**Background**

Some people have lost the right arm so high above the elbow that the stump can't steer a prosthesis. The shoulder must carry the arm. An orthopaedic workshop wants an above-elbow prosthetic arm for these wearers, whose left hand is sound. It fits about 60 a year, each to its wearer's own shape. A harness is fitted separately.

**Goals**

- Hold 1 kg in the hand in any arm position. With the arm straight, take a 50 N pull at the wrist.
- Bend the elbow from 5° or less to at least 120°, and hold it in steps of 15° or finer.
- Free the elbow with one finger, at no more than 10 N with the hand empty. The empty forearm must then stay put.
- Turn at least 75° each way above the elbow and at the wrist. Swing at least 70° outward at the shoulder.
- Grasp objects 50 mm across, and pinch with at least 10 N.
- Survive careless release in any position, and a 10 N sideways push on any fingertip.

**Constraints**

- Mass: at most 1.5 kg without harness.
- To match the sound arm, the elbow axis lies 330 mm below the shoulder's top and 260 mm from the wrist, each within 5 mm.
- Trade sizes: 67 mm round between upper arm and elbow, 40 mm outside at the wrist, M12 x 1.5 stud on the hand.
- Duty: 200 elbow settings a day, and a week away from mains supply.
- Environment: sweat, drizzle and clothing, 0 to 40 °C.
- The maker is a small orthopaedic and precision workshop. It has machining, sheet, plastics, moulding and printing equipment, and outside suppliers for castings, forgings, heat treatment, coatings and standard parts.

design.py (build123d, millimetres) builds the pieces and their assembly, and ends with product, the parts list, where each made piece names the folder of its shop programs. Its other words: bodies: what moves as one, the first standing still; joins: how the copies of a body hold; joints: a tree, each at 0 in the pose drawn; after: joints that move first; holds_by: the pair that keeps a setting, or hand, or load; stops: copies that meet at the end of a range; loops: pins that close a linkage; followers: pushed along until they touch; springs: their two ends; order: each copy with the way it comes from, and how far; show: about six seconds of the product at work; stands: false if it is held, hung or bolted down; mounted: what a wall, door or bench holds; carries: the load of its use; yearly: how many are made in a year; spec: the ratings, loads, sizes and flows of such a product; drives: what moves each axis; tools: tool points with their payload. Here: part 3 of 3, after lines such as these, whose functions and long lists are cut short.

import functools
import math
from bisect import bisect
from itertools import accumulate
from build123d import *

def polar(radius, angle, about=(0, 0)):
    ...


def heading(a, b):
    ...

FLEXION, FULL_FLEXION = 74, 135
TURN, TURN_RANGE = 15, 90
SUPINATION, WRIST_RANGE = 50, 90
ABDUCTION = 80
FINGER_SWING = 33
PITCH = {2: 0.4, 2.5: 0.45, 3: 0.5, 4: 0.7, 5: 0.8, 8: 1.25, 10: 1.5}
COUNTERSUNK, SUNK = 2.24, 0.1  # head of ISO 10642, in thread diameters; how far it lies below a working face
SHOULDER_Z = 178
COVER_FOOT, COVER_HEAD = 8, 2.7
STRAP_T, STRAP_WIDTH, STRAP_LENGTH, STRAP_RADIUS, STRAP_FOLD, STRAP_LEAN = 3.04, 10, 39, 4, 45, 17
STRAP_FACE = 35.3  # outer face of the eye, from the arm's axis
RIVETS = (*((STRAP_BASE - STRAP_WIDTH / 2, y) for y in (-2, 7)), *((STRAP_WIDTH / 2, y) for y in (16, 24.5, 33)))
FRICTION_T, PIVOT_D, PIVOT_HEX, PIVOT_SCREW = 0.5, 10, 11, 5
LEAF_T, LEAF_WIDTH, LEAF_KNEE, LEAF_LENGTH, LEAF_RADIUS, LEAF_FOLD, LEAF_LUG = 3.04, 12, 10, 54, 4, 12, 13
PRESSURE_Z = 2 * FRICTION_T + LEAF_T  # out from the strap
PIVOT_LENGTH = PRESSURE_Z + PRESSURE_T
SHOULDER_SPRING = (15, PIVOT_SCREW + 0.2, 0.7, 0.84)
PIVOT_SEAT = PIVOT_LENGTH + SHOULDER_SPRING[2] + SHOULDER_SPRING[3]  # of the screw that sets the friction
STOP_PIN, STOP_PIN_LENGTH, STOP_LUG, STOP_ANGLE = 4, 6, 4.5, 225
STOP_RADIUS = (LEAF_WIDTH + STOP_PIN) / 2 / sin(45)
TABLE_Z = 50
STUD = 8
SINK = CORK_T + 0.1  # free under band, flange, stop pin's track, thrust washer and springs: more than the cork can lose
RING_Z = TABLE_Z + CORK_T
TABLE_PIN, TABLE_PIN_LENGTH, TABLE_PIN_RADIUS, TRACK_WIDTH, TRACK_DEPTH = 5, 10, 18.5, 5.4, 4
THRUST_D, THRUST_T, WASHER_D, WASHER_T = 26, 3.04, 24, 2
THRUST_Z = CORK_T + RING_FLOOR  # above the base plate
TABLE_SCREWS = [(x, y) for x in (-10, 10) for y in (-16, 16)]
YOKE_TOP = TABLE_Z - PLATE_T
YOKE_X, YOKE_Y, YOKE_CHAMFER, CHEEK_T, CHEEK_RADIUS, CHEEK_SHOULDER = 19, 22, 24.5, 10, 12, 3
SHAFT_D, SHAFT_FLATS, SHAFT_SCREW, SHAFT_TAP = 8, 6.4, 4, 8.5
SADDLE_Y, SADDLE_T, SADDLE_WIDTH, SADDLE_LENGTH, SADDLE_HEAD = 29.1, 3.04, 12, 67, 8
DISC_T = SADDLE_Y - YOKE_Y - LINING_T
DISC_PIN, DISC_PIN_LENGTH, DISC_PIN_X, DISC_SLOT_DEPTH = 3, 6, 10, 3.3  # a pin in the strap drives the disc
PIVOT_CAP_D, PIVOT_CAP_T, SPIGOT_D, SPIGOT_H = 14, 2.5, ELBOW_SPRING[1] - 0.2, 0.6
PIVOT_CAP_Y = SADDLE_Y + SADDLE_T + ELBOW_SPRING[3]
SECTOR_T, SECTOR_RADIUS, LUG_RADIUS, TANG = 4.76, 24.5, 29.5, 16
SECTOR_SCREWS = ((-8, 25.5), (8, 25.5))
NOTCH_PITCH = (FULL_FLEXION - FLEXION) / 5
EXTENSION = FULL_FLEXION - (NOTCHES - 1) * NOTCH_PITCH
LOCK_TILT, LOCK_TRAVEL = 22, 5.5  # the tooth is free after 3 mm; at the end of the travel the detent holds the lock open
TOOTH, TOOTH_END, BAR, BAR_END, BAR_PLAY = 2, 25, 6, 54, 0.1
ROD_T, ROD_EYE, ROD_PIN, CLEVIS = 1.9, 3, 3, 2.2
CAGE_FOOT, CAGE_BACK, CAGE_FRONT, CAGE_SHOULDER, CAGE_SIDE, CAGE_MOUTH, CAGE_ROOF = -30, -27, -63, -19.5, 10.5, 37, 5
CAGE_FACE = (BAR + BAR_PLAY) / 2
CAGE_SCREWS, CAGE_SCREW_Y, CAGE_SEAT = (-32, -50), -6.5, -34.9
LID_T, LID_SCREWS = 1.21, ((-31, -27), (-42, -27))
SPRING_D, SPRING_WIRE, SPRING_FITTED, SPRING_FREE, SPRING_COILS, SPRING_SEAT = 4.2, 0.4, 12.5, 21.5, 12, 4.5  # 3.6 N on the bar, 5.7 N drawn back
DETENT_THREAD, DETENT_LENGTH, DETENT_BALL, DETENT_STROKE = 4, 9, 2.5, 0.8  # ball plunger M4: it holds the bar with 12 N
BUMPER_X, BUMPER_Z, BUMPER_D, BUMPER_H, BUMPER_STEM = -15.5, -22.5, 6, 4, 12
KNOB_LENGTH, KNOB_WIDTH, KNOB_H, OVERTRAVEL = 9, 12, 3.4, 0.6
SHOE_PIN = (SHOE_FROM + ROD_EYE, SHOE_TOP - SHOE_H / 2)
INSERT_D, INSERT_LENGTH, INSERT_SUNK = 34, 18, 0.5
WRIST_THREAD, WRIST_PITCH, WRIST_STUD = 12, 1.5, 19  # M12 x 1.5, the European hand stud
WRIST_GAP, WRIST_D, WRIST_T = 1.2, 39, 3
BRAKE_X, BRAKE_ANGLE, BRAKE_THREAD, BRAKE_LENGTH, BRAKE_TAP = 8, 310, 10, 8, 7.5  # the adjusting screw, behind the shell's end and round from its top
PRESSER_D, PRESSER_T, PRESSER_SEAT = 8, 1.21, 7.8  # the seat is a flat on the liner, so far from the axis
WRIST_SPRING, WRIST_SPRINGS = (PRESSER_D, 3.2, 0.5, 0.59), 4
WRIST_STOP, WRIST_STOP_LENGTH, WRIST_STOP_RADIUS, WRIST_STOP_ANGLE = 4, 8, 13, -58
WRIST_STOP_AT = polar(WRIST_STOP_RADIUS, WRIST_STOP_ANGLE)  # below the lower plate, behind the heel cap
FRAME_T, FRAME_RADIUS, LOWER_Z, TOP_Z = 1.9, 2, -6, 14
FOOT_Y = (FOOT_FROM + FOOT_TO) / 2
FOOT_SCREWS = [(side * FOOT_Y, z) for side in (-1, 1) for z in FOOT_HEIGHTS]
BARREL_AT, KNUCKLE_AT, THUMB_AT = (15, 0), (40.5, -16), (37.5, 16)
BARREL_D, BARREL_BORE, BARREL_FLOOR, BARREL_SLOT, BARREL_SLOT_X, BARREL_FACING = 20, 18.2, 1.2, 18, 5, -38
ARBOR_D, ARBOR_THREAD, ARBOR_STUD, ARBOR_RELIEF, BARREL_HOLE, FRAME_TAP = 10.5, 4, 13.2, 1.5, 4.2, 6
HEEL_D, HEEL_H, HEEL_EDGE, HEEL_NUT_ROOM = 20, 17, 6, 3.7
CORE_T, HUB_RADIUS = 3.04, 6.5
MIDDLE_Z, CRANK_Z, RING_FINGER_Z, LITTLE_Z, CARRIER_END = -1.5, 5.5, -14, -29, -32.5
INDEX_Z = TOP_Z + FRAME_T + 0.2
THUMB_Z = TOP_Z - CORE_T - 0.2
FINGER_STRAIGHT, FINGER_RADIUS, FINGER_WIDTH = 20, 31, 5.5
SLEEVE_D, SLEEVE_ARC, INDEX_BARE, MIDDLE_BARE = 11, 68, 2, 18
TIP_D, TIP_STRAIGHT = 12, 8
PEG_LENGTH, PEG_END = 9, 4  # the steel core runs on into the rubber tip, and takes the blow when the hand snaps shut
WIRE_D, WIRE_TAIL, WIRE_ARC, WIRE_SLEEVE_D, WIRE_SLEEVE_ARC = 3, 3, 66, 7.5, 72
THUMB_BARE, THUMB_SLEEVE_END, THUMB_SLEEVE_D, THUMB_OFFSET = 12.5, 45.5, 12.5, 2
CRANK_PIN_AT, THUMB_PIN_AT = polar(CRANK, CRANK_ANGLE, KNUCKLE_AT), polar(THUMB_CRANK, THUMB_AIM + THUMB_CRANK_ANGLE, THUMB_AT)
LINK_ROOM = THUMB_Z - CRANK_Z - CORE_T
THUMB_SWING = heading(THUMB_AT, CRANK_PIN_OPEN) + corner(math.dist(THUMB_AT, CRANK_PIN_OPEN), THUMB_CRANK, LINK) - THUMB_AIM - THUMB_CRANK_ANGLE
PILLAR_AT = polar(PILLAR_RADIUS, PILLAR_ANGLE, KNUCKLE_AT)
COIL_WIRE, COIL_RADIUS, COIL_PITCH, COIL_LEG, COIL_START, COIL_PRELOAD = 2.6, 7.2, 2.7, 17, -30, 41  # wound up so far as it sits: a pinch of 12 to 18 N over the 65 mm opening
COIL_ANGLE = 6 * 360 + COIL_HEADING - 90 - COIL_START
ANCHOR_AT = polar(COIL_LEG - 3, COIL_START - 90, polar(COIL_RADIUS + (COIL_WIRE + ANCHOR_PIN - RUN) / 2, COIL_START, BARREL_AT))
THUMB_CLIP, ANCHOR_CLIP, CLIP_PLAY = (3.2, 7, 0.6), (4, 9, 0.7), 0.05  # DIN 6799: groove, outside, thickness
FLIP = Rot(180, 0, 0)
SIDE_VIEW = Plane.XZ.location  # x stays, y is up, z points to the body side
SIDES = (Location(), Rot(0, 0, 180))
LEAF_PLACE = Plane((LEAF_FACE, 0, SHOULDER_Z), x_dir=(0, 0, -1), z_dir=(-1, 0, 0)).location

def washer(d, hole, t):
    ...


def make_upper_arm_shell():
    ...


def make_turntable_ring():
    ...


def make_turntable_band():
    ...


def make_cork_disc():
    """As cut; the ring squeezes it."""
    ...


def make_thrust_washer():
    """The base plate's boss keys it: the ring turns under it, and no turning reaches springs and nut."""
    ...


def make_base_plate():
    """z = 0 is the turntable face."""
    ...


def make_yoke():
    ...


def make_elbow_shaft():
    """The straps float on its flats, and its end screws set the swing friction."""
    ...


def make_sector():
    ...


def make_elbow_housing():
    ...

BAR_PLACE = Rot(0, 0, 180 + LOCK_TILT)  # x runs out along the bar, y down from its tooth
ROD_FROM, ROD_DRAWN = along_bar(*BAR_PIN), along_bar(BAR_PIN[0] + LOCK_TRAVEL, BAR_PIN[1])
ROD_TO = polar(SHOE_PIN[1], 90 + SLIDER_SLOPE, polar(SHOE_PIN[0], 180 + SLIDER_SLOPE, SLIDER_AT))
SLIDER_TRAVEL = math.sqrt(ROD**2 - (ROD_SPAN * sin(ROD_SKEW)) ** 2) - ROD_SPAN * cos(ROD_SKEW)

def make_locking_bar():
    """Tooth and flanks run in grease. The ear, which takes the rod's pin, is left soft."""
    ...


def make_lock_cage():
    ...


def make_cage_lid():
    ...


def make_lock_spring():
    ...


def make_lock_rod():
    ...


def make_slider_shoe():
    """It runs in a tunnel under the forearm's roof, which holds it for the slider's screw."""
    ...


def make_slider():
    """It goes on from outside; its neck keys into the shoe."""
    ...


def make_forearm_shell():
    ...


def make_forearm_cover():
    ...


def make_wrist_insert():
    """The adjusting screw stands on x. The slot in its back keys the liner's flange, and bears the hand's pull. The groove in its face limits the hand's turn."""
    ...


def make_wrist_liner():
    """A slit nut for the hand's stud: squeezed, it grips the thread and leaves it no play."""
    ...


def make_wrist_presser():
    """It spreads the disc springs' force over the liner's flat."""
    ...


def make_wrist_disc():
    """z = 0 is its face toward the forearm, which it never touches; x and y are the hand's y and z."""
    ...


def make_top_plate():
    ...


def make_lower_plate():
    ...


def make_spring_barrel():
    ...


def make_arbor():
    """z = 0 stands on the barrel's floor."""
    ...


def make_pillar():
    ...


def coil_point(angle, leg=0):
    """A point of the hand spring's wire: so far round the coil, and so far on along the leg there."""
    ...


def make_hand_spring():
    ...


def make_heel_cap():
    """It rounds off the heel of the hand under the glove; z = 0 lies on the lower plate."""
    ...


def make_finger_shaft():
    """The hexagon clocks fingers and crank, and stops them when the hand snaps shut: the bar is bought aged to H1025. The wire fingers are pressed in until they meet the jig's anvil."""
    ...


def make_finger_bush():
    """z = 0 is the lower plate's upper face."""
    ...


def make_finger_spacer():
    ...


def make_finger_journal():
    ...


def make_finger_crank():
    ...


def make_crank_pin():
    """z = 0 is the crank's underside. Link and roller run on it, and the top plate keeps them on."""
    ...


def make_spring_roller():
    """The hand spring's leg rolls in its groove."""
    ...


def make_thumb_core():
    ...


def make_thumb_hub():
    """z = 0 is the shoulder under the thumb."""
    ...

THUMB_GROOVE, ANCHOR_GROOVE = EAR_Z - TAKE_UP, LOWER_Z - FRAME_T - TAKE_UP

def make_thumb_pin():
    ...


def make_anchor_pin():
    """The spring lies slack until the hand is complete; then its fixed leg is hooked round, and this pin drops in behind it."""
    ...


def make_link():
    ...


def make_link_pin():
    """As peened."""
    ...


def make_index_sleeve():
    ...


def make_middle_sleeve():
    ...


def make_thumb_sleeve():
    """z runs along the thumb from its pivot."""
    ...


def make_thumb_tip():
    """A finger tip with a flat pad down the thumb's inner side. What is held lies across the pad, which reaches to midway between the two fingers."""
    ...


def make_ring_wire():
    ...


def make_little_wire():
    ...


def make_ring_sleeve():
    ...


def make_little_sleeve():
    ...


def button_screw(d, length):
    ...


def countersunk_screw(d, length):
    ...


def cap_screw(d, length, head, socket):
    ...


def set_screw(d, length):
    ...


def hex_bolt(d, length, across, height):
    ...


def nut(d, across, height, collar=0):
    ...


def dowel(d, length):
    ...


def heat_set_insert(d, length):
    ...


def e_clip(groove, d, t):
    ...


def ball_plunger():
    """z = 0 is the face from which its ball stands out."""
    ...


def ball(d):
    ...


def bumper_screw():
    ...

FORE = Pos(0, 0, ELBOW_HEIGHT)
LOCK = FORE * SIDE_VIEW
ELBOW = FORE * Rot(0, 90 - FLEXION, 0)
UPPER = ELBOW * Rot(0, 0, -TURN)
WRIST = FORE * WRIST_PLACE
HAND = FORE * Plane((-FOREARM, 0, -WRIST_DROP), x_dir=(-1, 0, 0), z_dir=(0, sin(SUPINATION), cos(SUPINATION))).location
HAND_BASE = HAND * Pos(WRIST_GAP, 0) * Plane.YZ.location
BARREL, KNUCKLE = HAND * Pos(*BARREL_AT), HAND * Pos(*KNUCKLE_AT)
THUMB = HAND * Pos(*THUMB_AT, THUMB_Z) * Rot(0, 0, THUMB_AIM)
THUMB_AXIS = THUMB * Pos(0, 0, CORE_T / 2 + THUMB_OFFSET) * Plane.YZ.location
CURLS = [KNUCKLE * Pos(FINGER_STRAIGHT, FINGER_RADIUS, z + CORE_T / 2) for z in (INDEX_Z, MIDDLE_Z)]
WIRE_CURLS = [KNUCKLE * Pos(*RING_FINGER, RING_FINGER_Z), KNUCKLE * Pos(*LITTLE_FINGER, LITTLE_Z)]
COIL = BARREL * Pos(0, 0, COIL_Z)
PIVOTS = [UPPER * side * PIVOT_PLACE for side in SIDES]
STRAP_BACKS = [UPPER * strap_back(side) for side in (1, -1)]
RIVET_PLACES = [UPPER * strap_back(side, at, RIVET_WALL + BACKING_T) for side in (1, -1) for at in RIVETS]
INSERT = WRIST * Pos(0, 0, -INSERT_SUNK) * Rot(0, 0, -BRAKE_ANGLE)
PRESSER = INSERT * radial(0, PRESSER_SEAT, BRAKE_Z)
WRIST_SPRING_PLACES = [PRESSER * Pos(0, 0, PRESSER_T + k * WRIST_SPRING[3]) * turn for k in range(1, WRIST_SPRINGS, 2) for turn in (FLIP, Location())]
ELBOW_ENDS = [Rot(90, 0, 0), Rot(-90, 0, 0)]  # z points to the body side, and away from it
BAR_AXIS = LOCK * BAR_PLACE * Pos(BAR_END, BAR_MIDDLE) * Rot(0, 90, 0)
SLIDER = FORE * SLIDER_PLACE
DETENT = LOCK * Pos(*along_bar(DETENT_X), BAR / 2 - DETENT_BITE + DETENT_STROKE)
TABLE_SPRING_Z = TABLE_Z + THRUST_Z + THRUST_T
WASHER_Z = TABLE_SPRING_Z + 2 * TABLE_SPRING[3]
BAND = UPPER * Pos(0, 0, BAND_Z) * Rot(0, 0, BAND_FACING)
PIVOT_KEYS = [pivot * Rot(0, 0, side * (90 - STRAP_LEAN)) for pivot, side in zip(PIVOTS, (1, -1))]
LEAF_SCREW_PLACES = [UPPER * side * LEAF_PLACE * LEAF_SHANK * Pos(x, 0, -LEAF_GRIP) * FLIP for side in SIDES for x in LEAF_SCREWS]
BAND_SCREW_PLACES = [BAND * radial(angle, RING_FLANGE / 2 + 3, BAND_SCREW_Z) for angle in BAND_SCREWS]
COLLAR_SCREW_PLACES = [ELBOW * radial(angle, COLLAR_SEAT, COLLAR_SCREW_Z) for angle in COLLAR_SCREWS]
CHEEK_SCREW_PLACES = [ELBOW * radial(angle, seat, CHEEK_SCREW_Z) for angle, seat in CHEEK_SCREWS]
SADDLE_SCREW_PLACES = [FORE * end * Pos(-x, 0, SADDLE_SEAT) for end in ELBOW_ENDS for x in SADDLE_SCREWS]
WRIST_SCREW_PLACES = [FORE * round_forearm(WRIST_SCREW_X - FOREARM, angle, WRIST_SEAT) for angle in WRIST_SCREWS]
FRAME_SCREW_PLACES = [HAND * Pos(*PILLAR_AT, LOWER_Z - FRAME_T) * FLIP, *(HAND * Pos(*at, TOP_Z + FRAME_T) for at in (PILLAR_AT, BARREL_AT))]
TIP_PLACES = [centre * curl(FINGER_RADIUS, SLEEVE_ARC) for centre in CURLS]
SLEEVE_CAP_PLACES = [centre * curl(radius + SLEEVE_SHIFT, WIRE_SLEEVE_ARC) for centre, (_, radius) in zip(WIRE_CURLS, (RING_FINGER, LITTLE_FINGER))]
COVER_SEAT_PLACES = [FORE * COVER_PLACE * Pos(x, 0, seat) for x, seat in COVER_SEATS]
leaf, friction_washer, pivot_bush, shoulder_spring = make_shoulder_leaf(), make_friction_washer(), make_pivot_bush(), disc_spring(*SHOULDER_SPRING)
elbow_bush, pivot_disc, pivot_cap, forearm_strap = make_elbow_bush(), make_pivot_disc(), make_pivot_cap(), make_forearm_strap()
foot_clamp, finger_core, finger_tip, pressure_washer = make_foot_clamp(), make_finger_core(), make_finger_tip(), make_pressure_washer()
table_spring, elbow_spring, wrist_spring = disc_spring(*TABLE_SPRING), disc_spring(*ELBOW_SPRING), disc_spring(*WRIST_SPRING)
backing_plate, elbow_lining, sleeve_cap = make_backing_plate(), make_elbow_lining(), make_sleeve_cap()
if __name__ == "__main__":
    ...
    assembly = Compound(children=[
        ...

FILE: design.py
        *[UPPER * Pos(x, *polar(STOP_RADIUS, STOP_ANGLE, (0, SHOULDER_Z))) * Rot(0, math.copysign(90, x), 0) * dowel(STOP_PIN, STOP_PIN_LENGTH) for x in (STRAP_FACE - STRAP_T, STRAP_T - STRAP_FACE)],  # Shoulder stop pin
        *[pivot * Pos(0, 0, z) * friction_washer for pivot in PIVOTS for z in (0, FRICTION_T + LEAF_T)],  # Friction washer
        *[key * Pos(0, 0, PRESSURE_Z) * pressure_washer for key in PIVOT_KEYS],  # Pressure washer
        *[pivot * Pos(0, 0, PIVOT_LENGTH + k * SHOULDER_SPRING[2]) * shoulder_spring for pivot in PIVOTS for k in (0, 1)],  # Shoulder disc spring
        *[key * pivot_bush for key in PIVOT_KEYS],  # Pivot bush
        *[pivot * Pos(0, 0, PIVOT_SEAT) * button_screw(PIVOT_SCREW, 10) for pivot in PIVOTS],  # Pivot screw
        UPPER * make_upper_arm_shell(),  # Upper arm shell-1
        *[UPPER * side * LEAF_PLACE * leaf for side in SIDES],  # Shoulder leaf
        *[place * countersunk_screw(3, 6) for place in LEAF_SCREW_PLACES],  # Leaf screw
        UPPER * Pos(0, 0, RING_Z) * make_turntable_ring(),  # Turntable ring-1
        BAND * make_turntable_band(),  # Turntable band-1
        *[place * set_screw(2.5, 3) for place in BAND_SCREW_PLACES],  # Band screw
        ELBOW * Pos(0, 0, TABLE_Z) * make_base_plate(),  # Base plate-1
        ELBOW * Pos(0, 0, TABLE_Z) * make_cork_disc(),  # Cork disc-1
        ELBOW * Pos(TABLE_PIN_RADIUS, 0, RING_Z + TRACK_DEPTH - SINK - TABLE_PIN_LENGTH) * dowel(TABLE_PIN, TABLE_PIN_LENGTH),  # Turntable stop pin-1
        ELBOW * Pos(0, 0, YOKE_TOP) * FLIP * hex_bolt(STUD, 30, 13, 5.3),  # Turntable stud-1
        ELBOW * Pos(0, 0, TABLE_Z + THRUST_Z) * make_thrust_washer(),  # Thrust washer-1
        ELBOW * Pos(0, 0, WASHER_Z) * washer(WASHER_D, STUD + 0.4, WASHER_T),  # Turntable washer-1
        *[ELBOW * place * table_spring for place in (Pos(0, 0, TABLE_SPRING_Z), Pos(0, 0, WASHER_Z) * FLIP)],  # Turntable disc spring
        ELBOW * Pos(0, 0, WASHER_Z + WASHER_T) * nut(STUD, 13, 6.8, 2.4),  # Turntable nut-1
        *[ELBOW * Pos(x, y, TABLE_Z - SUNK) * countersunk_screw(4, 12) for x, y in TABLE_SCREWS],  # Base screw
        ELBOW * make_yoke(),  # Yoke-1
        *[ELBOW * end * Pos(0, 0, YOKE_Y) * elbow_bush for end in ELBOW_ENDS],  # Elbow bush
        *[ELBOW * end * Pos(0, 0, YOKE_Y) * elbow_lining for end in ELBOW_ENDS],  # Elbow lining
        ELBOW * SIDE_VIEW * Pos(0, 0, -SECTOR_T / 2) * make_sector(),  # Sector-1
        *[ELBOW * SIDE_VIEW * Pos(x, y, SECTOR_T / 2) * cap_screw(4, 12, 7, 3) for x, y in SECTOR_SCREWS],  # Sector screw
        ELBOW * make_elbow_housing(),  # Elbow housing-1
        *[place * button_screw(2.5, 6) for place in COLLAR_SCREW_PLACES],  # Collar screw
        *[place * button_screw(2.5, 10) for place in CHEEK_SCREW_PLACES],  # Housing screw
        LOCK * make_elbow_shaft(),  # Elbow shaft-1
        *[FORE * end * Pos(0, 0, SADDLE_Y - DISC_T) * pivot_disc for end in ELBOW_ENDS],  # Pivot disc
        *[FORE * end * Pos(0, 0, SADDLE_Y) * forearm_strap for end in ELBOW_ENDS],  # Forearm strap
        *[FORE * end * Pos(-DISC_PIN_X, 0, SADDLE_Y + SADDLE_T - DISC_PIN_LENGTH) * dowel(DISC_PIN, DISC_PIN_LENGTH) for end in ELBOW_ENDS],  # Disc pin
        *[FORE * end * Pos(0, 0, SADDLE_Y + SADDLE_T) * elbow_spring for end in ELBOW_ENDS],  # Elbow disc spring
        *[FORE * end * Pos(0, 0, PIVOT_CAP_Y) * pivot_cap for end in ELBOW_ENDS],  # Pivot cap
        *[FORE * end * Pos(0, 0, PIVOT_CAP_Y + PIVOT_CAP_T) * countersunk_screw(SHAFT_SCREW, 10) for end in ELBOW_ENDS],  # Shaft screw
        FORE * make_forearm_shell(),  # Forearm shell-1
        *[place * button_screw(3, 5) for place in SADDLE_SCREW_PLACES],  # Strap screw
        FORE * make_forearm_cover(),  # Forearm cover-1
        *[seat * heat_set_insert(2.5, 4) for seat in COVER_SEAT_PLACES],  # Cover insert
        *[seat * Pos(0, 0, COVER_HEAD) * countersunk_screw(2.5, 6) for seat in COVER_SEAT_PLACES],  # Cover screw
        LOCK * make_lock_cage(),  # Lock cage-1
        LOCK * Pos(0, 0, -CAGE_FACE - LID_T) * make_cage_lid(),  # Cage lid-1
        *[LOCK * Pos(x, y, -CAGE_FACE - LID_T) * FLIP * button_screw(2.5, 5) for x, y in LID_SCREWS],  # Lid screw
        *[FORE * Pos(x, CAGE_SCREW_Y, CAGE_SEAT) * FLIP * countersunk_screw(4, 12) for x in CAGE_SCREWS],  # Cage screw
        FORE * Pos(BUMPER_X - BUMPER_H, 0, BUMPER_Z) * Rot(0, 90, 0) * bumper_screw(),  # Bumper-1
        FORE * Pos(CAGE_BACK, 0, BUMPER_Z) * Rot(0, 90, 0) * nut(3, 5.5, 2.4),  # Bumper nut-1
        LOCK * BAR_PLACE * make_locking_bar(),  # Locking bar-1
        BAR_AXIS * make_lock_spring(),  # Lock spring-1
        DETENT * ball_plunger(),  # Detent-1
        DETENT * Pos(0, 0, DETENT_BALL / 2 - DETENT_STROKE) * ball(DETENT_BALL),  # Detent ball-1
        LOCK * Pos(*ROD_FROM, -ROD_T / 2) * Rot(0, 0, heading(ROD_FROM, ROD_TO)) * make_lock_rod(),  # Lock rod-1
        *[LOCK * Pos(*at, -BAR / 2) * dowel(ROD_PIN, BAR) for at in (ROD_FROM, ROD_TO)],  # Rod pin
        SLIDER * make_slider_shoe(),  # Slider shoe-1
        SLIDER * make_slider(),  # Slider-1
        SLIDER * Pos(0, 0, KNOB_H - SUNK) * countersunk_screw(2.5, 12),  # Slider screw-1
        INSERT * make_wrist_insert(),  # Wrist insert-1
        *[place * button_screw(2.5, 6) for place in WRIST_SCREW_PLACES],  # Wrist screw
        INSERT * make_wrist_liner(),  # Wrist liner-1
        PRESSER * make_wrist_presser(),  # Wrist presser-1
        *[place * wrist_spring for place in WRIST_SPRING_PLACES],  # Wrist disc spring
        PRESSER * Pos(0, 0, PRESSER_T + WRIST_SPRINGS * WRIST_SPRING[3] + BRAKE_LENGTH) * set_screw(BRAKE_THREAD, BRAKE_LENGTH),  # Wrist adjusting screw-1
        HAND_BASE * make_wrist_disc(),  # Wrist disc-1
        HAND_BASE * Pos(*WRIST_STOP_AT, WRIST_T) * set_screw(WRIST_STOP, WRIST_STOP_LENGTH),  # Wrist stop screw-1
        *[HAND_BASE * Pos(x, y, SUNK) * FLIP * countersunk_screw(3, 8) for x, y in FOOT_SCREWS],  # Foot screw
        *[HAND_BASE * Pos(side * FOOT_Y, 0, WRIST_T + FRAME_T) * foot_clamp for side in (-1, 1)],  # Foot clamp
        HAND * Pos(0, 0, LOWER_Z - FRAME_T) * make_lower_plate(),  # Lower plate-1
        HAND * Pos(0, 0, TOP_Z) * make_top_plate(),  # Top plate-1
        BARREL * Pos(0, 0, LOWER_Z) * Rot(0, 0, BARREL_FACING) * make_spring_barrel(),  # Spring barrel-1
        BARREL * Pos(0, 0, LOWER_Z + BARREL_FLOOR) * make_arbor(),  # Arbor-1
        BARREL * Pos(0, 0, LOWER_Z - FRAME_T) * FLIP * nut(ARBOR_THREAD, 7, 3.2),  # Arbor nut-1
        BARREL * Pos(0, 0, LOWER_Z - FRAME_T) * make_heel_cap(),  # Heel cap-1
        BARREL * Pos(0, 0, LOWER_Z - FRAME_T - HEEL_NUT_ROOM) * heat_set_insert(ARBOR_THREAD, 6),  # Heel insert-1
        COIL * make_hand_spring(),  # Hand spring-1
        HAND * Pos(*PILLAR_AT, LOWER_Z) * make_pillar(),  # Pillar-1
        *[place * button_screw(3, 6) for place in FRAME_SCREW_PLACES],  # Frame screw
        HAND * Pos(*ANCHOR_AT, TOP_Z + FRAME_T) * make_anchor_pin(),  # Anchor pin-1
        HAND * Pos(*ANCHOR_AT, ANCHOR_GROOVE - CLIP_PLAY / 2) * Rot(0, 0, 90) * FLIP * e_clip(*ANCHOR_CLIP),  # Anchor clip-1
        KNUCKLE * Pos(0, 0, LOWER_Z) * make_finger_bush(),  # Finger bush-1
        KNUCKLE * make_finger_shaft(),  # Finger shaft-1
        *[KNUCKLE * Pos(0, 0, z) * finger_core for z in (INDEX_Z, MIDDLE_Z)],  # Finger core
        KNUCKLE * Pos(0, 0, MIDDLE_Z + CORE_T) * make_finger_spacer(),  # Finger spacer-1

        KNUCKLE * Pos(0, 0, CRANK_Z) * make_finger_crank(),  # Finger crank-1
        KNUCKLE * Pos(0, 0, CRANK_Z + CORE_T) * make_finger_journal(),  # Finger journal-1
        KNUCKLE * Pos(0, 0, INDEX_Z + CORE_T) * washer(9, 3.2, 0.8),  # Finger washer-1
        KNUCKLE * Pos(0, 0, INDEX_Z + CORE_T + 0.8) * button_screw(3, 6),  # Finger screw-1
        CURLS[0] * make_index_sleeve(),  # Index sleeve-1
        CURLS[1] * make_middle_sleeve(),  # Middle sleeve-1
        *[place * finger_tip for place in TIP_PLACES],  # Finger tip
        KNUCKLE * Pos(0, 0, RING_FINGER_Z) * make_ring_wire(),  # Ring wire-1
        KNUCKLE * Pos(0, 0, LITTLE_Z) * make_little_wire(),  # Little wire-1
        WIRE_CURLS[0] * make_ring_sleeve(),  # Ring sleeve-1
        WIRE_CURLS[1] * make_little_sleeve(),  # Little sleeve-1
        *[place * sleeve_cap for place in SLEEVE_CAP_PLACES],  # Sleeve cap
        THUMB * make_thumb_core(),  # Thumb core-1
        THUMB * make_thumb_hub(),  # Thumb hub-1
        THUMB_AXIS * make_thumb_sleeve(),  # Thumb sleeve-1
        THUMB_AXIS * Pos(0, 0, THUMB_SLEEVE_END) * make_thumb_tip(),  # Thumb tip-1
        HAND * Pos(*THUMB_AT, TOP_Z + FRAME_T) * make_thumb_pin(),  # Thumb pin-1
        HAND * Pos(*THUMB_AT, THUMB_GROOVE - CLIP_PLAY / 2) * Rot(0, 0, 180) * FLIP * e_clip(*THUMB_CLIP),  # Thumb clip-1
        HAND * Pos(*CRANK_PIN_AT, THUMB_Z - (LINK_ROOM + FRAME_T) / 2) * Rot(0, 0, heading(CRANK_PIN_AT, THUMB_PIN_AT)) * make_link(),  # Link-1
        HAND * Pos(*CRANK_PIN_AT, CRANK_Z) * make_crank_pin(),  # Crank pin-1
        HAND * Pos(*CRANK_PIN_AT, THUMB_Z) * make_spring_roller(),  # Spring roller-1
        HAND * Pos(*THUMB_PIN_AT, THUMB_Z) * FLIP * make_link_pin(),  # Link pin-1
    ])

# ================================================================ product
def point(place, x=0, y=0, z=0):
    return [round(v, 3) for v in (place * Pos(x, y, z)).position]


def way(place, x=0, y=0, z=1):
    return [round(v, 5) for v in ((place * Pos(x, y, z)).position - place.position).normalized()]


def copies(*names):
    """A name stands for its first copy, (name, count) for all of them."""
    return [f"{name}-{k + 1}" for name, count in ((n, 1) if isinstance(n, str) else n for n in names) for k in range(count)]


def put(what, direction=None, travel=40, **words):
    step = {"put": [what] if isinstance(what, str) else what, **words}
    return {**step, "from": direction, "travel": travel} if direction else step


def each(name, places, travel=30):
    """Copies that go in one by one, each along the z of its place."""
    return [put(f"{name}-{k + 1}", way(place), travel) for k, place in enumerate(places)]


def group(name, steps, direction=None, travel=40, **words):
    return [{"group": name, "steps": steps}, put("@" + name, direction, travel, **words)]


def slid_on(sleeve, centre, angle):
    """A curled sleeve is pushed round onto its core."""
    return put(sleeve, way(centre, z=-1), 30, turn={"at": point(centre), "axis": way(centre), "angle": angle})


def made(name, material, finish, **words):
    return {name: {"folder": name.lower().replace(" ", "_"), "material": material, "finish": finish, **words}}


def stainless(name, size):
    return {name: {"bought": size, "finish": BRIGHT}}


def thread(male, d, pitch, start, end):
    return [{"male": male, "d": d, "pitch": pitch, "from": start, "to": end}]


NYLON, PHENOLIC, ACETAL, BRASS, BRONZE, ALUMINIUM = "PA12", "phenolic laminate", "acetal (POM)", "brass C360", "phosphor bronze", "aluminium 6061-T6"
SHEET_STAINLESS, BAR_STAINLESS, SHEET_STEEL, ALLOY_STEEL = "stainless steel 304", "stainless steel 303", "mild steel S235", "alloy steel 42CrMo4"
HARD_STAINLESS, AGED_STAINLESS, SPRING_STEEL = "stainless spring steel 301", "stainless steel 17-4PH", "spring steel"
SKIN, LIGHT_SKIN, IVORY, GREY_RUBBER, BRIGHT = "#d2906a paint", "#e6ab7e paint", "#ebe5d2 plastic", "#9aa0a6 rubber", "stainless steel"
PLUNGER = "ball spring plunger M4 x 9, ball 2.5, stroke 0.8, 8.5 to 14 N"
DOWN, BACK, AHEAD, INWARD, OUTWARD = [0, 0, -1], [1, 0, 0], [-1, 0, 0], [0, -1, 0], [0, 1, 0]
ARM_UP, ARM_DOWN, THUMB_SIDE, HEEL_SIDE = way(ELBOW), way(ELBOW, z=-1), way(HAND), way(HAND, z=-1)
CAP_MOUTH, SLIDER_WAY = way(UPPER, 0, -2, 3), way(SLIDER, 1, 0, 0)
ELBOW_SIDES = [FORE * end for end in ELBOW_ENDS]
ELBOW_RANGE = [EXTENSION - FLEXION, FULL_FLEXION - FLEXION]
CORE_ARC = SLEEVE_ARC + math.degrees(PEG_LENGTH / FINGER_RADIUS)
RELEASED = {"lock": LOCK_TRAVEL}
ARM_AS_SET = {"shoulder": 0, "turntable": 0, "elbow": 0, "wrist": 0}
LOWERED = {**ARM_AS_SET, "elbow": -4 * NOTCH_PITCH, "wrist": SUPINATION + 30}

product = {
    "name": "Exoskeletal arm prosthesis with shoulder cap",
    "yearly": 60,
    "pieces": {
        **made("Shoulder cap", NYLON, SKIN), **made("Upper arm shell", NYLON, SKIN), **made("Elbow housing", NYLON, SKIN),
        **made("Forearm shell", NYLON, LIGHT_SKIN), **made("Forearm cover", NYLON, LIGHT_SKIN),
        **made("Rear strap", SHEET_STAINLESS, BRIGHT), **made("Front strap", SHEET_STAINLESS, BRIGHT), **made("Shoulder leaf", SHEET_STAINLESS, BRIGHT),
        **made("Backing plate", SHEET_STAINLESS, BRIGHT),
        **made("Friction washer", PHENOLIC, "brown plastic"), **made("Pivot bush", BAR_STAINLESS, BRIGHT), **made("Pressure washer", SHEET_STAINLESS, BRIGHT),
        **made("Turntable ring", ALUMINIUM, "aluminium"), **made("Turntable band", BRASS, "brass"), **made("Base plate", ALUMINIUM, "aluminium"),
        **made("Cork disc", "cork", "cork"), **made("Thrust washer", BRONZE, "bronze"),
        **made("Yoke", ALUMINIUM, "aluminium"), **made("Elbow bush", BRONZE, "bronze"), **made("Elbow shaft", BAR_STAINLESS, BRIGHT),
        **made("Pivot disc", BAR_STAINLESS, BRIGHT), **made("Pivot cap", BAR_STAINLESS, BRIGHT), **made("Forearm strap", SHEET_STAINLESS, BRIGHT),
        **made("Elbow lining", PHENOLIC, "brown plastic"), **made("Sector", ALLOY_STEEL, "blackened steel"),
        **made("Locking bar", ALLOY_STEEL, "blackened steel"),
        **made("Lock cage", ALUMINIUM, "aluminium"), **made("Cage lid", SHEET_STAINLESS, BRIGHT), **made("Lock spring", SPRING_STEEL, "steel"),
        **made("Lock rod", SHEET_STAINLESS, BRIGHT), **made("Slider shoe", ALUMINIUM, "aluminium"), **made("Slider", NYLON, "black paint"),
        **made("Wrist insert", ALUMINIUM, "aluminium"), **made("Wrist presser", SHEET_STAINLESS, BRIGHT),
        **made("Wrist liner", ACETAL, "black plastic", threads=thread(False, WRIST_THREAD, WRIST_PITCH, [0, 0, 0], [0, 0, -INSERT_LENGTH])),
        **made("Wrist disc", BRASS, "brass", threads=thread(True, WRIST_THREAD, WRIST_PITCH, [0, 0, -2 * WRIST_PITCH], [0, 0, -WRIST_STUD])),
        **made("Top plate", SHEET_STEEL, "black paint"), **made("Lower plate", SHEET_STEEL, "zinc steel"),
        **made("Spring barrel", BRASS, "brass"), **made("Arbor", BAR_STAINLESS, BRIGHT), **made("Pillar", BAR_STAINLESS, BRIGHT),
        **made("Hand spring", SPRING_STEEL, "steel"), **made("Heel cap", NYLON, LIGHT_SKIN),
        **made("Anchor pin", BAR_STAINLESS, BRIGHT), **made("Crank pin", BRONZE, "bronze"), **made("Spring roller", ALLOY_STEEL, "blackened steel"),
        **made("Finger shaft", AGED_STAINLESS, BRIGHT), **made("Finger bush", BRONZE, "bronze"), **made("Finger spacer", BAR_STAINLESS, BRIGHT), **made("Finger journal", BRONZE, "bronze"),
        **made("Finger core", HARD_STAINLESS, BRIGHT), **made("Finger crank", HARD_STAINLESS, BRIGHT), **made("Thumb core", HARD_STAINLESS, BRIGHT),
        **made("Thumb hub", BRONZE, "bronze"), **made("Thumb pin", BAR_STAINLESS, BRIGHT), **made("Link", SHEET_STAINLESS, BRIGHT), **made("Link pin", BRONZE, "bronze", set=True),
        **made("Ring wire", HARD_STAINLESS, BRIGHT), **made("Little wire", HARD_STAINLESS, BRIGHT),
        **made("Index sleeve", NYLON, IVORY), **made("Middle sleeve", NYLON, IVORY), **made("Ring sleeve", NYLON, IVORY), **made("Little sleeve", NYLON, IVORY),
        **made("Sleeve cap", NYLON, IVORY),
        **made("Thumb sleeve", NYLON, IVORY), **made("Finger tip", "rubber", GREY_RUBBER), **made("Thumb tip", "rubber", GREY_RUBBER), **made("Foot clamp", SHEET_STAINLESS, BRIGHT),
        "Strap rivet": {"bought": "RIVET 3x8.5", "finish": "copper"},
        **stainless("Shoulder stop pin", "ISO2338 4x6"),
        "Shoulder disc spring": {"bought": "disc spring DIN 2093 15 x 5.2 x 0.7, 1.25 high when free", "material": SPRING_STEEL, "finish": "blackened steel", "grams": 0.85},
        **stainless("Pivot screw", "ISO7380 M5x10"),
        **stainless("Leaf screw", "ISO10642 M3x6"),
        **stainless("Band screw", "ISO4026 M2.5x3"),
        **stainless("Turntable stop pin", "ISO2338 5x10"),
        **stainless("Turntable stud", "ISO4017 M8x30"),
        "Turntable washer": {"bought": "wide washer DIN 9021 M8, 24 x 8.4 x 2", "material": SHEET_STAINLESS, "finish": BRIGHT, "grams": 6.3},
        "Turntable disc spring": {"bought": "disc spring DIN 2093 23 x 8.2 x 0.8, 1.55 high when free", "material": SPRING_STEEL, "finish": "blackened steel", "grams": 2.3},
        **stainless("Turntable nut", "ISO7040 M8"),
        **stainless("Base screw", "ISO10642 M4x12"),
        **stainless("Sector screw", "ISO4762 M4x12"),
        **stainless("Collar screw", "ISO7380 M2.5x6"),
        **stainless("Housing screw", "ISO7380 M2.5x10"),
        **stainless("Disc pin", "ISO2338 3x6"),
        "Elbow disc spring": {"bought": "disc spring DIN 2093 14 x 7.2 x 0.8, 1.1 high when free", "material": SPRING_STEEL, "finish": "blackened steel", "grams": 0.7},
        **stainless("Shaft screw", "ISO10642 M4x10"),
        **stainless("Strap screw", "ISO7380 M3x5"),
        "Cover insert": {"bought": "INSERT M2.5x4"},
        **stainless("Cover screw", "ISO10642 M2.5x6"),
        **stainless("Lid screw", "ISO7380 M2.5x5"),
        **stainless("Cage screw", "ISO10642 M4x12"),
        "Bumper": {"bought": "rubber-tipped stop screw M3x12", "material": "mild steel S235", "finish": "black rubber", "grams": 1, "threads": thread(True, 3, PITCH[3], [0, 0, 0], [0, 0, -BUMPER_STEM])},
        **stainless("Bumper nut", "ISO4032 M3"),
        "Detent": {"bought": PLUNGER, "material": BAR_STAINLESS, "finish": BRIGHT, "grams": 0.5, "threads": thread(True, DETENT_THREAD, PITCH[DETENT_THREAD], [0, 0, 0], [0, 0, DETENT_LENGTH])},
        "Detent ball": {"bought": PLUNGER, "material": "stainless steel 420", "finish": BRIGHT, "grams": 0.06},
        **stainless("Rod pin", "ISO2338 3x6"),
        "Slider screw": {"bought": "ISO10642 M2.5x12", "finish": "blackened steel"},
        **stainless("Wrist screw", "ISO7380 M2.5x6"),
        "Wrist disc spring": {"bought": "disc spring DIN 2093 8 x 3.2 x 0.5, 0.7 high when free", "material": SPRING_STEEL, "finish": "blackened steel", "grams": 0.17},
        **stainless("Wrist adjusting screw", "ISO4026 M10x8"),
        **stainless("Wrist stop screw", "ISO4026 M4x8"),
        **stainless("Foot screw", "ISO10642 M3x8"),
        **stainless("Arbor nut", "ISO4032 M4"),
        "Heel insert": {"bought": "INSERT M4x6"},
        **stainless("Frame screw", "ISO7380 M3x6"),
        **stainless("Anchor clip", "DIN6799 4"),
        "Finger washer": {"bought": "wide washer DIN 9021 M3, 9 x 3.2 x 0.8", "material": SHEET_STAINLESS, "finish": BRIGHT, "grams": 0.4},
        **stainless("Finger screw", "ISO7380 M3x6"),
        **stainless("Thumb clip", "DIN6799 3.2"),
    },
    "bodies": {
        "cap": copies("Shoulder cap", "Rear strap", "Front strap", ("Backing plate", 2), ("Strap rivet", 2 * len(RIVETS)), ("Shoulder stop pin", 2), ("Friction washer", 4), ("Pressure washer", 2),
                      ("Shoulder disc spring", 4), ("Pivot bush", 2), ("Pivot screw", 2)),
        "upper arm": copies("Upper arm shell", ("Shoulder leaf", 2), ("Leaf screw", 4), "Turntable ring", "Turntable band", ("Band screw", 3)),
        "elbow": copies("Yoke", "Base plate", "Cork disc", "Turntable stop pin", "Turntable stud", "Thrust washer", "Turntable washer", ("Turntable disc spring", 2), "Turntable nut", ("Base screw", 4),
                        ("Elbow bush", 2), ("Elbow lining", 2), "Sector", ("Sector screw", 2), "Elbow housing", ("Collar screw", 6), ("Housing screw", 4)),
        "forearm": copies("Forearm shell", "Elbow shaft", ("Pivot disc", 2), ("Forearm strap", 2), ("Pivot cap", 2), ("Shaft screw", 2), ("Strap screw", 6), "Forearm cover", ("Cover insert", 2), ("Cover screw", 2),
                          "Lock cage", "Cage lid", ("Lid screw", 2), ("Cage screw", 2), "Bumper", "Bumper nut", "Lock spring", "Detent", ("Disc pin", 2), ("Elbow disc spring", 2),
                          "Wrist insert", ("Wrist screw", 3), "Wrist liner", "Wrist presser", ("Wrist disc spring", WRIST_SPRINGS), "Wrist adjusting screw"),
        "locking bar": copies("Locking bar", "Rod pin"),
        "detent ball": copies("Detent ball"),
        "lock rod": copies("Lock rod"),
        "slider": [*copies("Slider shoe", "Slider", "Slider screw"), "Rod pin-2"],
        "hand": copies("Wrist disc", "Wrist stop screw", ("Foot screw", 4), ("Foot clamp", 2), "Lower plate", "Top plate", "Spring barrel", "Arbor", "Arbor nut", "Heel cap", "Heel insert", "Hand spring", "Pillar", ("Frame screw", 3),
                       "Anchor pin", "Anchor clip", "Finger bush", "Thumb pin", "Thumb clip"),
        "fingers": copies("Finger shaft", ("Finger core", 2), "Finger spacer", "Finger crank", "Finger journal", "Finger washer", "Finger screw", "Index sleeve", "Middle sleeve", ("Finger tip", 2),
                          "Ring wire", "Little wire", "Ring sleeve", "Little sleeve", ("Sleeve cap", 2), "Crank pin", "Spring roller"),  # the roller is captive, and turns freely on its pin
        "thumb": copies("Thumb core", "Thumb hub", "Thumb sleeve", "Thumb tip", "Link pin"),
        "link": copies("Link"),
    },
    # Detent, arbor nut and all screws but those of the cover go in with threadlocker, which is not listed
    "joins": [
        ["Shoulder stop pin-1", "Rear strap-1", "press"], ["Shoulder stop pin-2", "Front strap-1", "press"],
        ["Pivot bush-1", "Rear strap-1", "press"], ["Pivot bush-2", "Front strap-1", "press"],
        ["Rod pin-1", "Locking bar-1", "press"], ["Rod pin-2", "Slider shoe-1", "press"],
        ["Turntable ring-1", "Upper arm shell-1", "glue"], ["Turntable stop pin-1", "Base plate-1", "press"], ["Cork disc-1", "Base plate-1", "glue"],
        ["Wrist insert-1", "Forearm shell-1", "glue"],
        ["Elbow lining-1", "Yoke-1", "glue"], ["Elbow lining-2", "Yoke-1", "glue"], ["Disc pin-1", "Forearm strap-1", "press"], ["Disc pin-2", "Forearm strap-2", "press"],
        ["Elbow bush-1", "Yoke-1", "press"], ["Elbow bush-2", "Yoke-1", "press"],
        # The knurled inserts are melted in
        ["Cover insert-1", "Forearm shell-1", "press"], ["Cover insert-2", "Forearm shell-1", "press"], ["Heel insert-1", "Heel cap-1", "press"],
        ["Crank pin-1", "Finger crank-1", "press"], ["Finger bush-1", "Lower plate-1", "press"], ["Thumb hub-1", "Thumb core-1", "press"],
        ["Link pin-1", "Thumb core-1", "stake"],
        ["Ring wire-1", "Finger shaft-1", "press"], ["Little wire-1", "Finger shaft-1", "press"],
        ["Index sleeve-1", "Finger core-1", "glue"], ["Middle sleeve-1", "Finger core-2", "glue"], ["Thumb sleeve-1", "Thumb core-1", "glue"],
        ["Ring sleeve-1", "Ring wire-1", "glue"], ["Little sleeve-1", "Little wire-1", "glue"],
        ["Sleeve cap-1", "Ring sleeve-1", "glue"], ["Sleeve cap-2", "Little sleeve-1", "glue"],
        ["Finger tip-1", "Finger core-1", "glue"], ["Finger tip-2", "Finger core-2", "glue"], ["Thumb tip-1", "Thumb core-1", "glue"],
        ["Finger tip-1", "Index sleeve-1", "glue"], ["Finger tip-2", "Middle sleeve-1", "glue"], ["Thumb tip-1", "Thumb sleeve-1", "glue"],
    ],
    "drives": [],  # no axis is motorised and nothing is wired: the wearer sets each joint with the sound hand
    "joints": [
        {"name": "shoulder", "type": "hinge", "on": "cap", "moves": "upper arm", "at": point(UPPER, z=SHOULDER_Z), "axis": way(UPPER, 1, 0, 0), "range": [0, ABDUCTION],
         "holds_by": ["Friction washer-2", "Shoulder leaf-1"]},
        {"name": "turntable", "type": "hinge", "on": "upper arm", "moves": "elbow", "at": point(ELBOW, z=TABLE_Z), "axis": ARM_UP, "range": [-TURN_RANGE - TURN, TURN_RANGE - TURN],
         "holds_by": ["Cork disc-1", "Turntable ring-1"]},
        {"name": "elbow", "type": "hinge", "on": "elbow", "moves": "forearm", "at": point(FORE), "axis": OUTWARD, "range": ELBOW_RANGE, "after": RELEASED, "holds_by": ["Locking bar-1", "Sector-1"]},
        {"name": "lock", "type": "slide", "on": "forearm", "moves": "locking bar", "at": point(BAR_AXIS, z=(CAGE_MOUTH - BAR_END) / 2), "axis": way(BAR_AXIS), "range": [0, LOCK_TRAVEL]},
        {"name": "detent", "type": "slide", "on": "forearm", "moves": "detent ball", "at": point(DETENT), "axis": way(DETENT), "range": [0, DETENT_STROKE]},
        {"name": "lock rod", "type": "hinge", "on": "locking bar", "moves": "lock rod", "at": point(LOCK, *ROD_FROM), "axis": OUTWARD},
        {"name": "slider", "type": "slide", "on": "forearm", "moves": "slider", "at": point(SLIDER, z=SHOE_PIN[1]), "axis": SLIDER_WAY, "range": [0, SLIDER_TRAVEL]},
        # The stop screw keeps the wrist within its range; without it, about eleven turns backward would take the hand off
        {"name": "wrist", "type": "screw", "on": "forearm", "moves": "hand", "at": point(WRIST), "axis": BACK, "pitch": WRIST_PITCH, "range": [SUPINATION - WRIST_RANGE, SUPINATION + WRIST_RANGE],
         "holds_by": ["Wrist liner-1", "Wrist disc-1"]},
        {"name": "grip", "type": "hinge", "on": "hand", "moves": "fingers", "at": point(KNUCKLE), "axis": HEEL_SIDE, "range": [0, FINGER_SWING], "holds_by": "hand", "after": ARM_AS_SET},
        {"name": "thumb", "type": "hinge", "on": "hand", "moves": "thumb", "at": point(THUMB), "axis": THUMB_SIDE, "range": [0, THUMB_SWING], "after": ARM_AS_SET},
        {"name": "link", "type": "hinge", "on": "fingers", "moves": "link", "at": point(HAND, *CRANK_PIN_AT, THUMB_Z - LINK_ROOM / 2), "axis": THUMB_SIDE},
    ],
    "loops": [
        {"between": ["link", "thumb"], "at": point(HAND, *THUMB_PIN_AT, THUMB_Z - LINK_ROOM / 2), "axis": THUMB_SIDE},
        {"between": ["lock rod", "slider"], "at": point(LOCK, *ROD_TO), "axis": OUTWARD},
    ],
    "followers": [
        {"joint": "detent", "between": ["Detent ball-1", "Locking bar-1"], "toward": -1},
    ],
    "stops": [
        {"joint": "shoulder", "at": 0, "between": ["Shoulder stop pin-1", "Shoulder leaf-1"]},
        {"joint": "shoulder", "at": ABDUCTION, "between": ["Shoulder stop pin-1", "Shoulder leaf-1"]},
        {"joint": "turntable", "at": -TURN_RANGE - TURN, "between": ["Turntable stop pin-1", "Turntable ring-1"]},
        {"joint": "turntable", "at": TURN_RANGE - TURN, "between": ["Turntable stop pin-1", "Turntable ring-1"]},
        {"joint": "elbow", "at": ELBOW_RANGE[0], "between": ["Bumper-1", "Sector-1"]},
        {"joint": "elbow", "at": ELBOW_RANGE[1], "between": ["Lock cage-1", "Sector-1"]},
        {"joint": "lock", "at": 0, "between": ["Locking bar-1", "Sector-1"]},
        {"joint": "lock", "at": LOCK_TRAVEL, "between": ["Locking bar-1", "Lock cage-1"]},
        {"joint": "wrist", "at": SUPINATION - WRIST_RANGE, "between": ["Wrist stop screw-1", "Wrist insert-1"]},
        {"joint": "wrist", "at": SUPINATION + WRIST_RANGE, "between": ["Wrist stop screw-1", "Wrist insert-1"]},
        {"joint": "grip", "at": 0, "between": ["Finger tip-1", "Thumb tip-1"]},
        {"joint": "grip", "at": FINGER_SWING, "between": ["Finger crank-1", "Pillar-1"]},
    ],
    "springs": [
        {"copy": "Lock spring-1", "from": ["forearm", point(BAR_AXIS, z=SPRING_FITTED)], "to": ["locking bar", point(BAR_AXIS)]},
        {"copy": "Hand spring-1", "from": ["hand", point(COIL, *coil_point(0, -COIL_LEG))], "to": ["fingers", point(COIL, *coil_point(COIL_ANGLE, COIL_LEG))]},
    ],
    "order": [
        put("Forearm shell-1"),
        *each("Cover insert", COVER_SEAT_PLACES),
        *group("lock", [
            put("Lock cage-1"),
            put("Lock spring-1", way(BAR_AXIS, z=-1)),
            *group("linkage", [
                put("Locking bar-1"),
                put("Lock rod-1", way(LOCK * BAR_PLACE, 0, -1, 0)),
                put("Rod pin-1", INWARD),
                put("Slider shoe-1", SLIDER_WAY),
                put("Rod pin-2", INWARD),
            ], OUTWARD, 30),
            put("Cage lid-1", OUTWARD),
            put(copies(("Lid screw", 2)), OUTWARD),
            put(copies("Detent", "Detent ball"), INWARD),
            put("Bumper nut-1", BACK),
            put("Bumper-1", BACK),
        ], path=[[-25 * v for v in SLIDER_WAY], [200 * v for v in BACK]]),
        put(copies(("Cage screw", 2)), DOWN),
        put("Slider-1", way(SLIDER)),
        put("Slider screw-1", way(SLIDER)),
        *group("wrist", [put("Wrist insert-1"), put("Wrist liner-1", BACK)], AHEAD),
        *each("Wrist screw", WRIST_SCREW_PLACES),
        *group("elbow", [
            put("Yoke-1"),
            put("Elbow bush-2", OUTWARD),
            put("Sector-1", path=[[4 * v for v in INWARD], [70 * v for v in ARM_DOWN]]),
            put("Elbow bush-1", INWARD),
            put(copies(("Sector screw", 2)), INWARD),
            put("Turntable stud-1", ARM_UP),
            *group("base", [put("Base plate-1"), put("Turntable stop pin-1", ARM_UP)], ARM_UP, 50),
            put(copies(("Base screw", 4)), ARM_UP),
            put("Elbow housing-1", ARM_DOWN, 90),
            *each("Collar screw", COLLAR_SCREW_PLACES),
            *each("Housing screw", CHEEK_SCREW_PLACES),
            put("Elbow shaft-1", INWARD, 70),
            *each("Elbow lining", ELBOW_SIDES),
            *each("Pivot disc", ELBOW_SIDES),
            *(step for k, side in enumerate(ELBOW_SIDES) for step in group(
                f"forearm strap {k + 1}", [put(f"Forearm strap-{k + 1}"), put(f"Disc pin-{k + 1}", way(side))], way(side), 30)),
            *each("Elbow disc spring", ELBOW_SIDES),
            *each("Pivot cap", ELBOW_SIDES),
            *each("Shaft screw", ELBOW_SIDES),
        ], BACK, 100, aside={**{copy: [0.6 * LOCK_TRAVEL * v for v in way(BAR_AXIS)] for copy in copies("Locking bar", "Rod pin")},
                             **{copy: [0.6 * SLIDER_TRAVEL * v for v in SLIDER_WAY] for copy in (*copies("Lock rod", "Slider shoe", "Slider", "Slider screw"), "Rod pin-2")}}),
        *each("Strap screw", SADDLE_SCREW_PLACES),
        put("Forearm cover-1", way(COVER_SEAT_PLACES[0])),
        *each("Cover screw", COVER_SEAT_PLACES),
        put("Cork disc-1", ARM_UP),
        *group("upper arm", [
            put("Upper arm shell-1"),
            put("Turntable ring-1", ARM_DOWN),
            put("Turntable band-1", ARM_DOWN),
            *each("Band screw", BAND_SCREW_PLACES),
        ], ARM_UP, 50),
        *(put(copy, ARM_UP, 160) for copy in copies("Thrust washer", ("Turntable disc spring", 2), "Turntable washer", "Turntable nut")),
        *group("cap", [
            put("Shoulder cap-1"),
            *(step for k, (strap, back, pivot) in enumerate(zip(("Rear strap", "Front strap"), STRAP_BACKS, PIVOTS)) for step in group(
                strap.lower(), [put(f"{strap}-1"), put(f"Pivot bush-{k + 1}", way(pivot, z=-1)), put(f"Shoulder stop pin-{k + 1}", way(pivot))],
                path=[way(back, z=-1), [-14 * v for v in way(pivot)], [150 * v for v in CAP_MOUTH]])),
            *each("Backing plate", STRAP_BACKS),
            *each("Strap rivet", RIVET_PLACES),
            *(put(copy, way(pivot)) for k, pivot in enumerate(PIVOTS) for copy in (
                f"Friction washer-{2 * k + 1}", f"Shoulder leaf-{k + 1}", f"Friction washer-{2 * k + 2}", f"Pressure washer-{k + 1}",
                f"Shoulder disc spring-{2 * k + 1}", f"Shoulder disc spring-{2 * k + 2}", f"Pivot screw-{k + 1}")),
        ], ARM_UP, 110),
        *each("Leaf screw", LEAF_SCREW_PLACES),
        *group("hand", [
            put("Lower plate-1"),
            *(put(copy, THUMB_SIDE) for copy in copies("Finger bush", "Spring barrel", "Arbor")),
            put("Arbor nut-1", HEEL_SIDE),
            put("Pillar-1", THUMB_SIDE),
            put("Frame screw-1", HEEL_SIDE),
            *group("outer fingers", [
                put("Finger shaft-1"),
                *(put(wire, way(HAND, 1, 0, 0)) for wire in copies("Ring wire", "Little wire")),
                *(slid_on(sleeve, centre, WIRE_SLEEVE_ARC) for sleeve, centre in zip(copies("Ring sleeve", "Little sleeve"), WIRE_CURLS)),
                *each("Sleeve cap", SLEEVE_CAP_PLACES),
            ], HEEL_SIDE, 40),
            *group("middle finger", [put("Finger core-2"), slid_on("Middle sleeve-1", CURLS[1], CORE_ARC), put("Finger tip-2", way(TIP_PLACES[1]))], THUMB_SIDE, 40),
            put("Finger spacer-1", THUMB_SIDE),
            *group("crank", [put("Finger crank-1"), put("Crank pin-1", HEEL_SIDE)], THUMB_SIDE, 40),
            *group("thumb", [
                put("Thumb core-1"),
                put("Thumb hub-1", HEEL_SIDE),
                put("Thumb sleeve-1", way(THUMB_AXIS)),
                put("Thumb tip-1", way(THUMB_AXIS)),
                put("Link-1", HEEL_SIDE),
                put("Link pin-1", HEEL_SIDE),
            ], THUMB_SIDE, 40),
            put("Spring roller-1", THUMB_SIDE),
            put("Hand spring-1", THUMB_SIDE, turn={"at": point(BARREL), "axis": THUMB_SIDE, "angle": 8}),
            *(put(copy, THUMB_SIDE) for copy in copies("Finger journal", "Top plate")),
            put(["Frame screw-2", "Frame screw-3"], THUMB_SIDE),
            put("Thumb pin-1", THUMB_SIDE),
            put("Thumb clip-1", way(HAND, 1, 0, 0)),
            *group("index finger", [put("Finger core-1"), slid_on("Index sleeve-1", CURLS[0], CORE_ARC), put("Finger tip-1", way(TIP_PLACES[0]))], THUMB_SIDE, 30),
            *(put(copy, THUMB_SIDE) for copy in copies("Finger washer", "Finger screw", "Anchor pin")),
            put("Anchor clip-1", way(HAND, 0, -1, 0)),
            put("Wrist disc-1", BACK),
            *(put(clamp, way(HAND, 0, side, 0), 25) for clamp, side in zip(copies(("Foot clamp", 2)), (-1, 1))),
            put(copies(("Foot screw", 4)), BACK),
        ], AHEAD, 40),
        put("Wrist stop screw-1", AHEAD, 30),
        *group("heel", [put("Heel cap-1"), put("Heel insert-1", THUMB_SIDE)], HEEL_SIDE, 30),
        *(put(copy, way(PRESSER)) for copy in copies("Wrist presser", ("Wrist disc spring", WRIST_SPRINGS), "Wrist adjusting screw")),
    ],
    "show": [
        {"move": RELEASED, "seconds": 0.2},
        {"move": {"elbow": LOWERED["elbow"], "wrist": LOWERED["wrist"]}, "seconds": 1},
        {"move": {"lock": 0}, "seconds": 0.2},
        {"move": {**LOWERED, "grip": FINGER_SWING}, "seconds": 0.6},
        {"move": {**LOWERED, "grip": 0}, "seconds": 0.5},
        {"move": RELEASED, "seconds": 0.2},
        {"move": {"elbow": 3 * NOTCH_PITCH}, "seconds": 1.1},
        {"move": {"lock": 0}, "seconds": 0.2},
        {"move": {"turntable": 35, "shoulder": 45, "wrist": -30}, "seconds": 1.2},
        {"move": RELEASED, "seconds": 0.2},
        {"move": ARM_AS_SET, "seconds": 1.1},
        {"move": {"lock": 0}, "seconds": 0.2},
    ],
    "stands": False,
    "mounted": ["Shoulder cap-1"],
    # 1 kg is the most that the pinch holds; lock, turntable and shoulder bear it in any pose
    "tools": [{"on": "Finger tip-1", "at": point(TIP_PLACES[0], z=TIP_STRAIGHT), "payload_kg": 1}],
    "carries": [{"on": ["Finger tip-1", "Finger tip-2"], "newtons": 10}],
    "spec": {
        "grams": 1250,
        "mates": [["Wrist liner-1", "M12x1.5"]],
        "loads": [{"on": "Wrist disc-1", "newtons": 50, "way": AHEAD},  # 5 kg hanging from the wrist of the straight arm; the sprung fingers would open under it
                  {"joint": "elbow", "newton_metres": 4.7},  # forearm, hand and 1 kg on the lock
                  {"joint": "turntable", "newton_metres": 4.7},  # the same, with the elbow square and the arm swung out
                  {"joint": "shoulder", "newton_metres": 7.7}],  # the straight arm with 1 kg, swung right out
    },
}
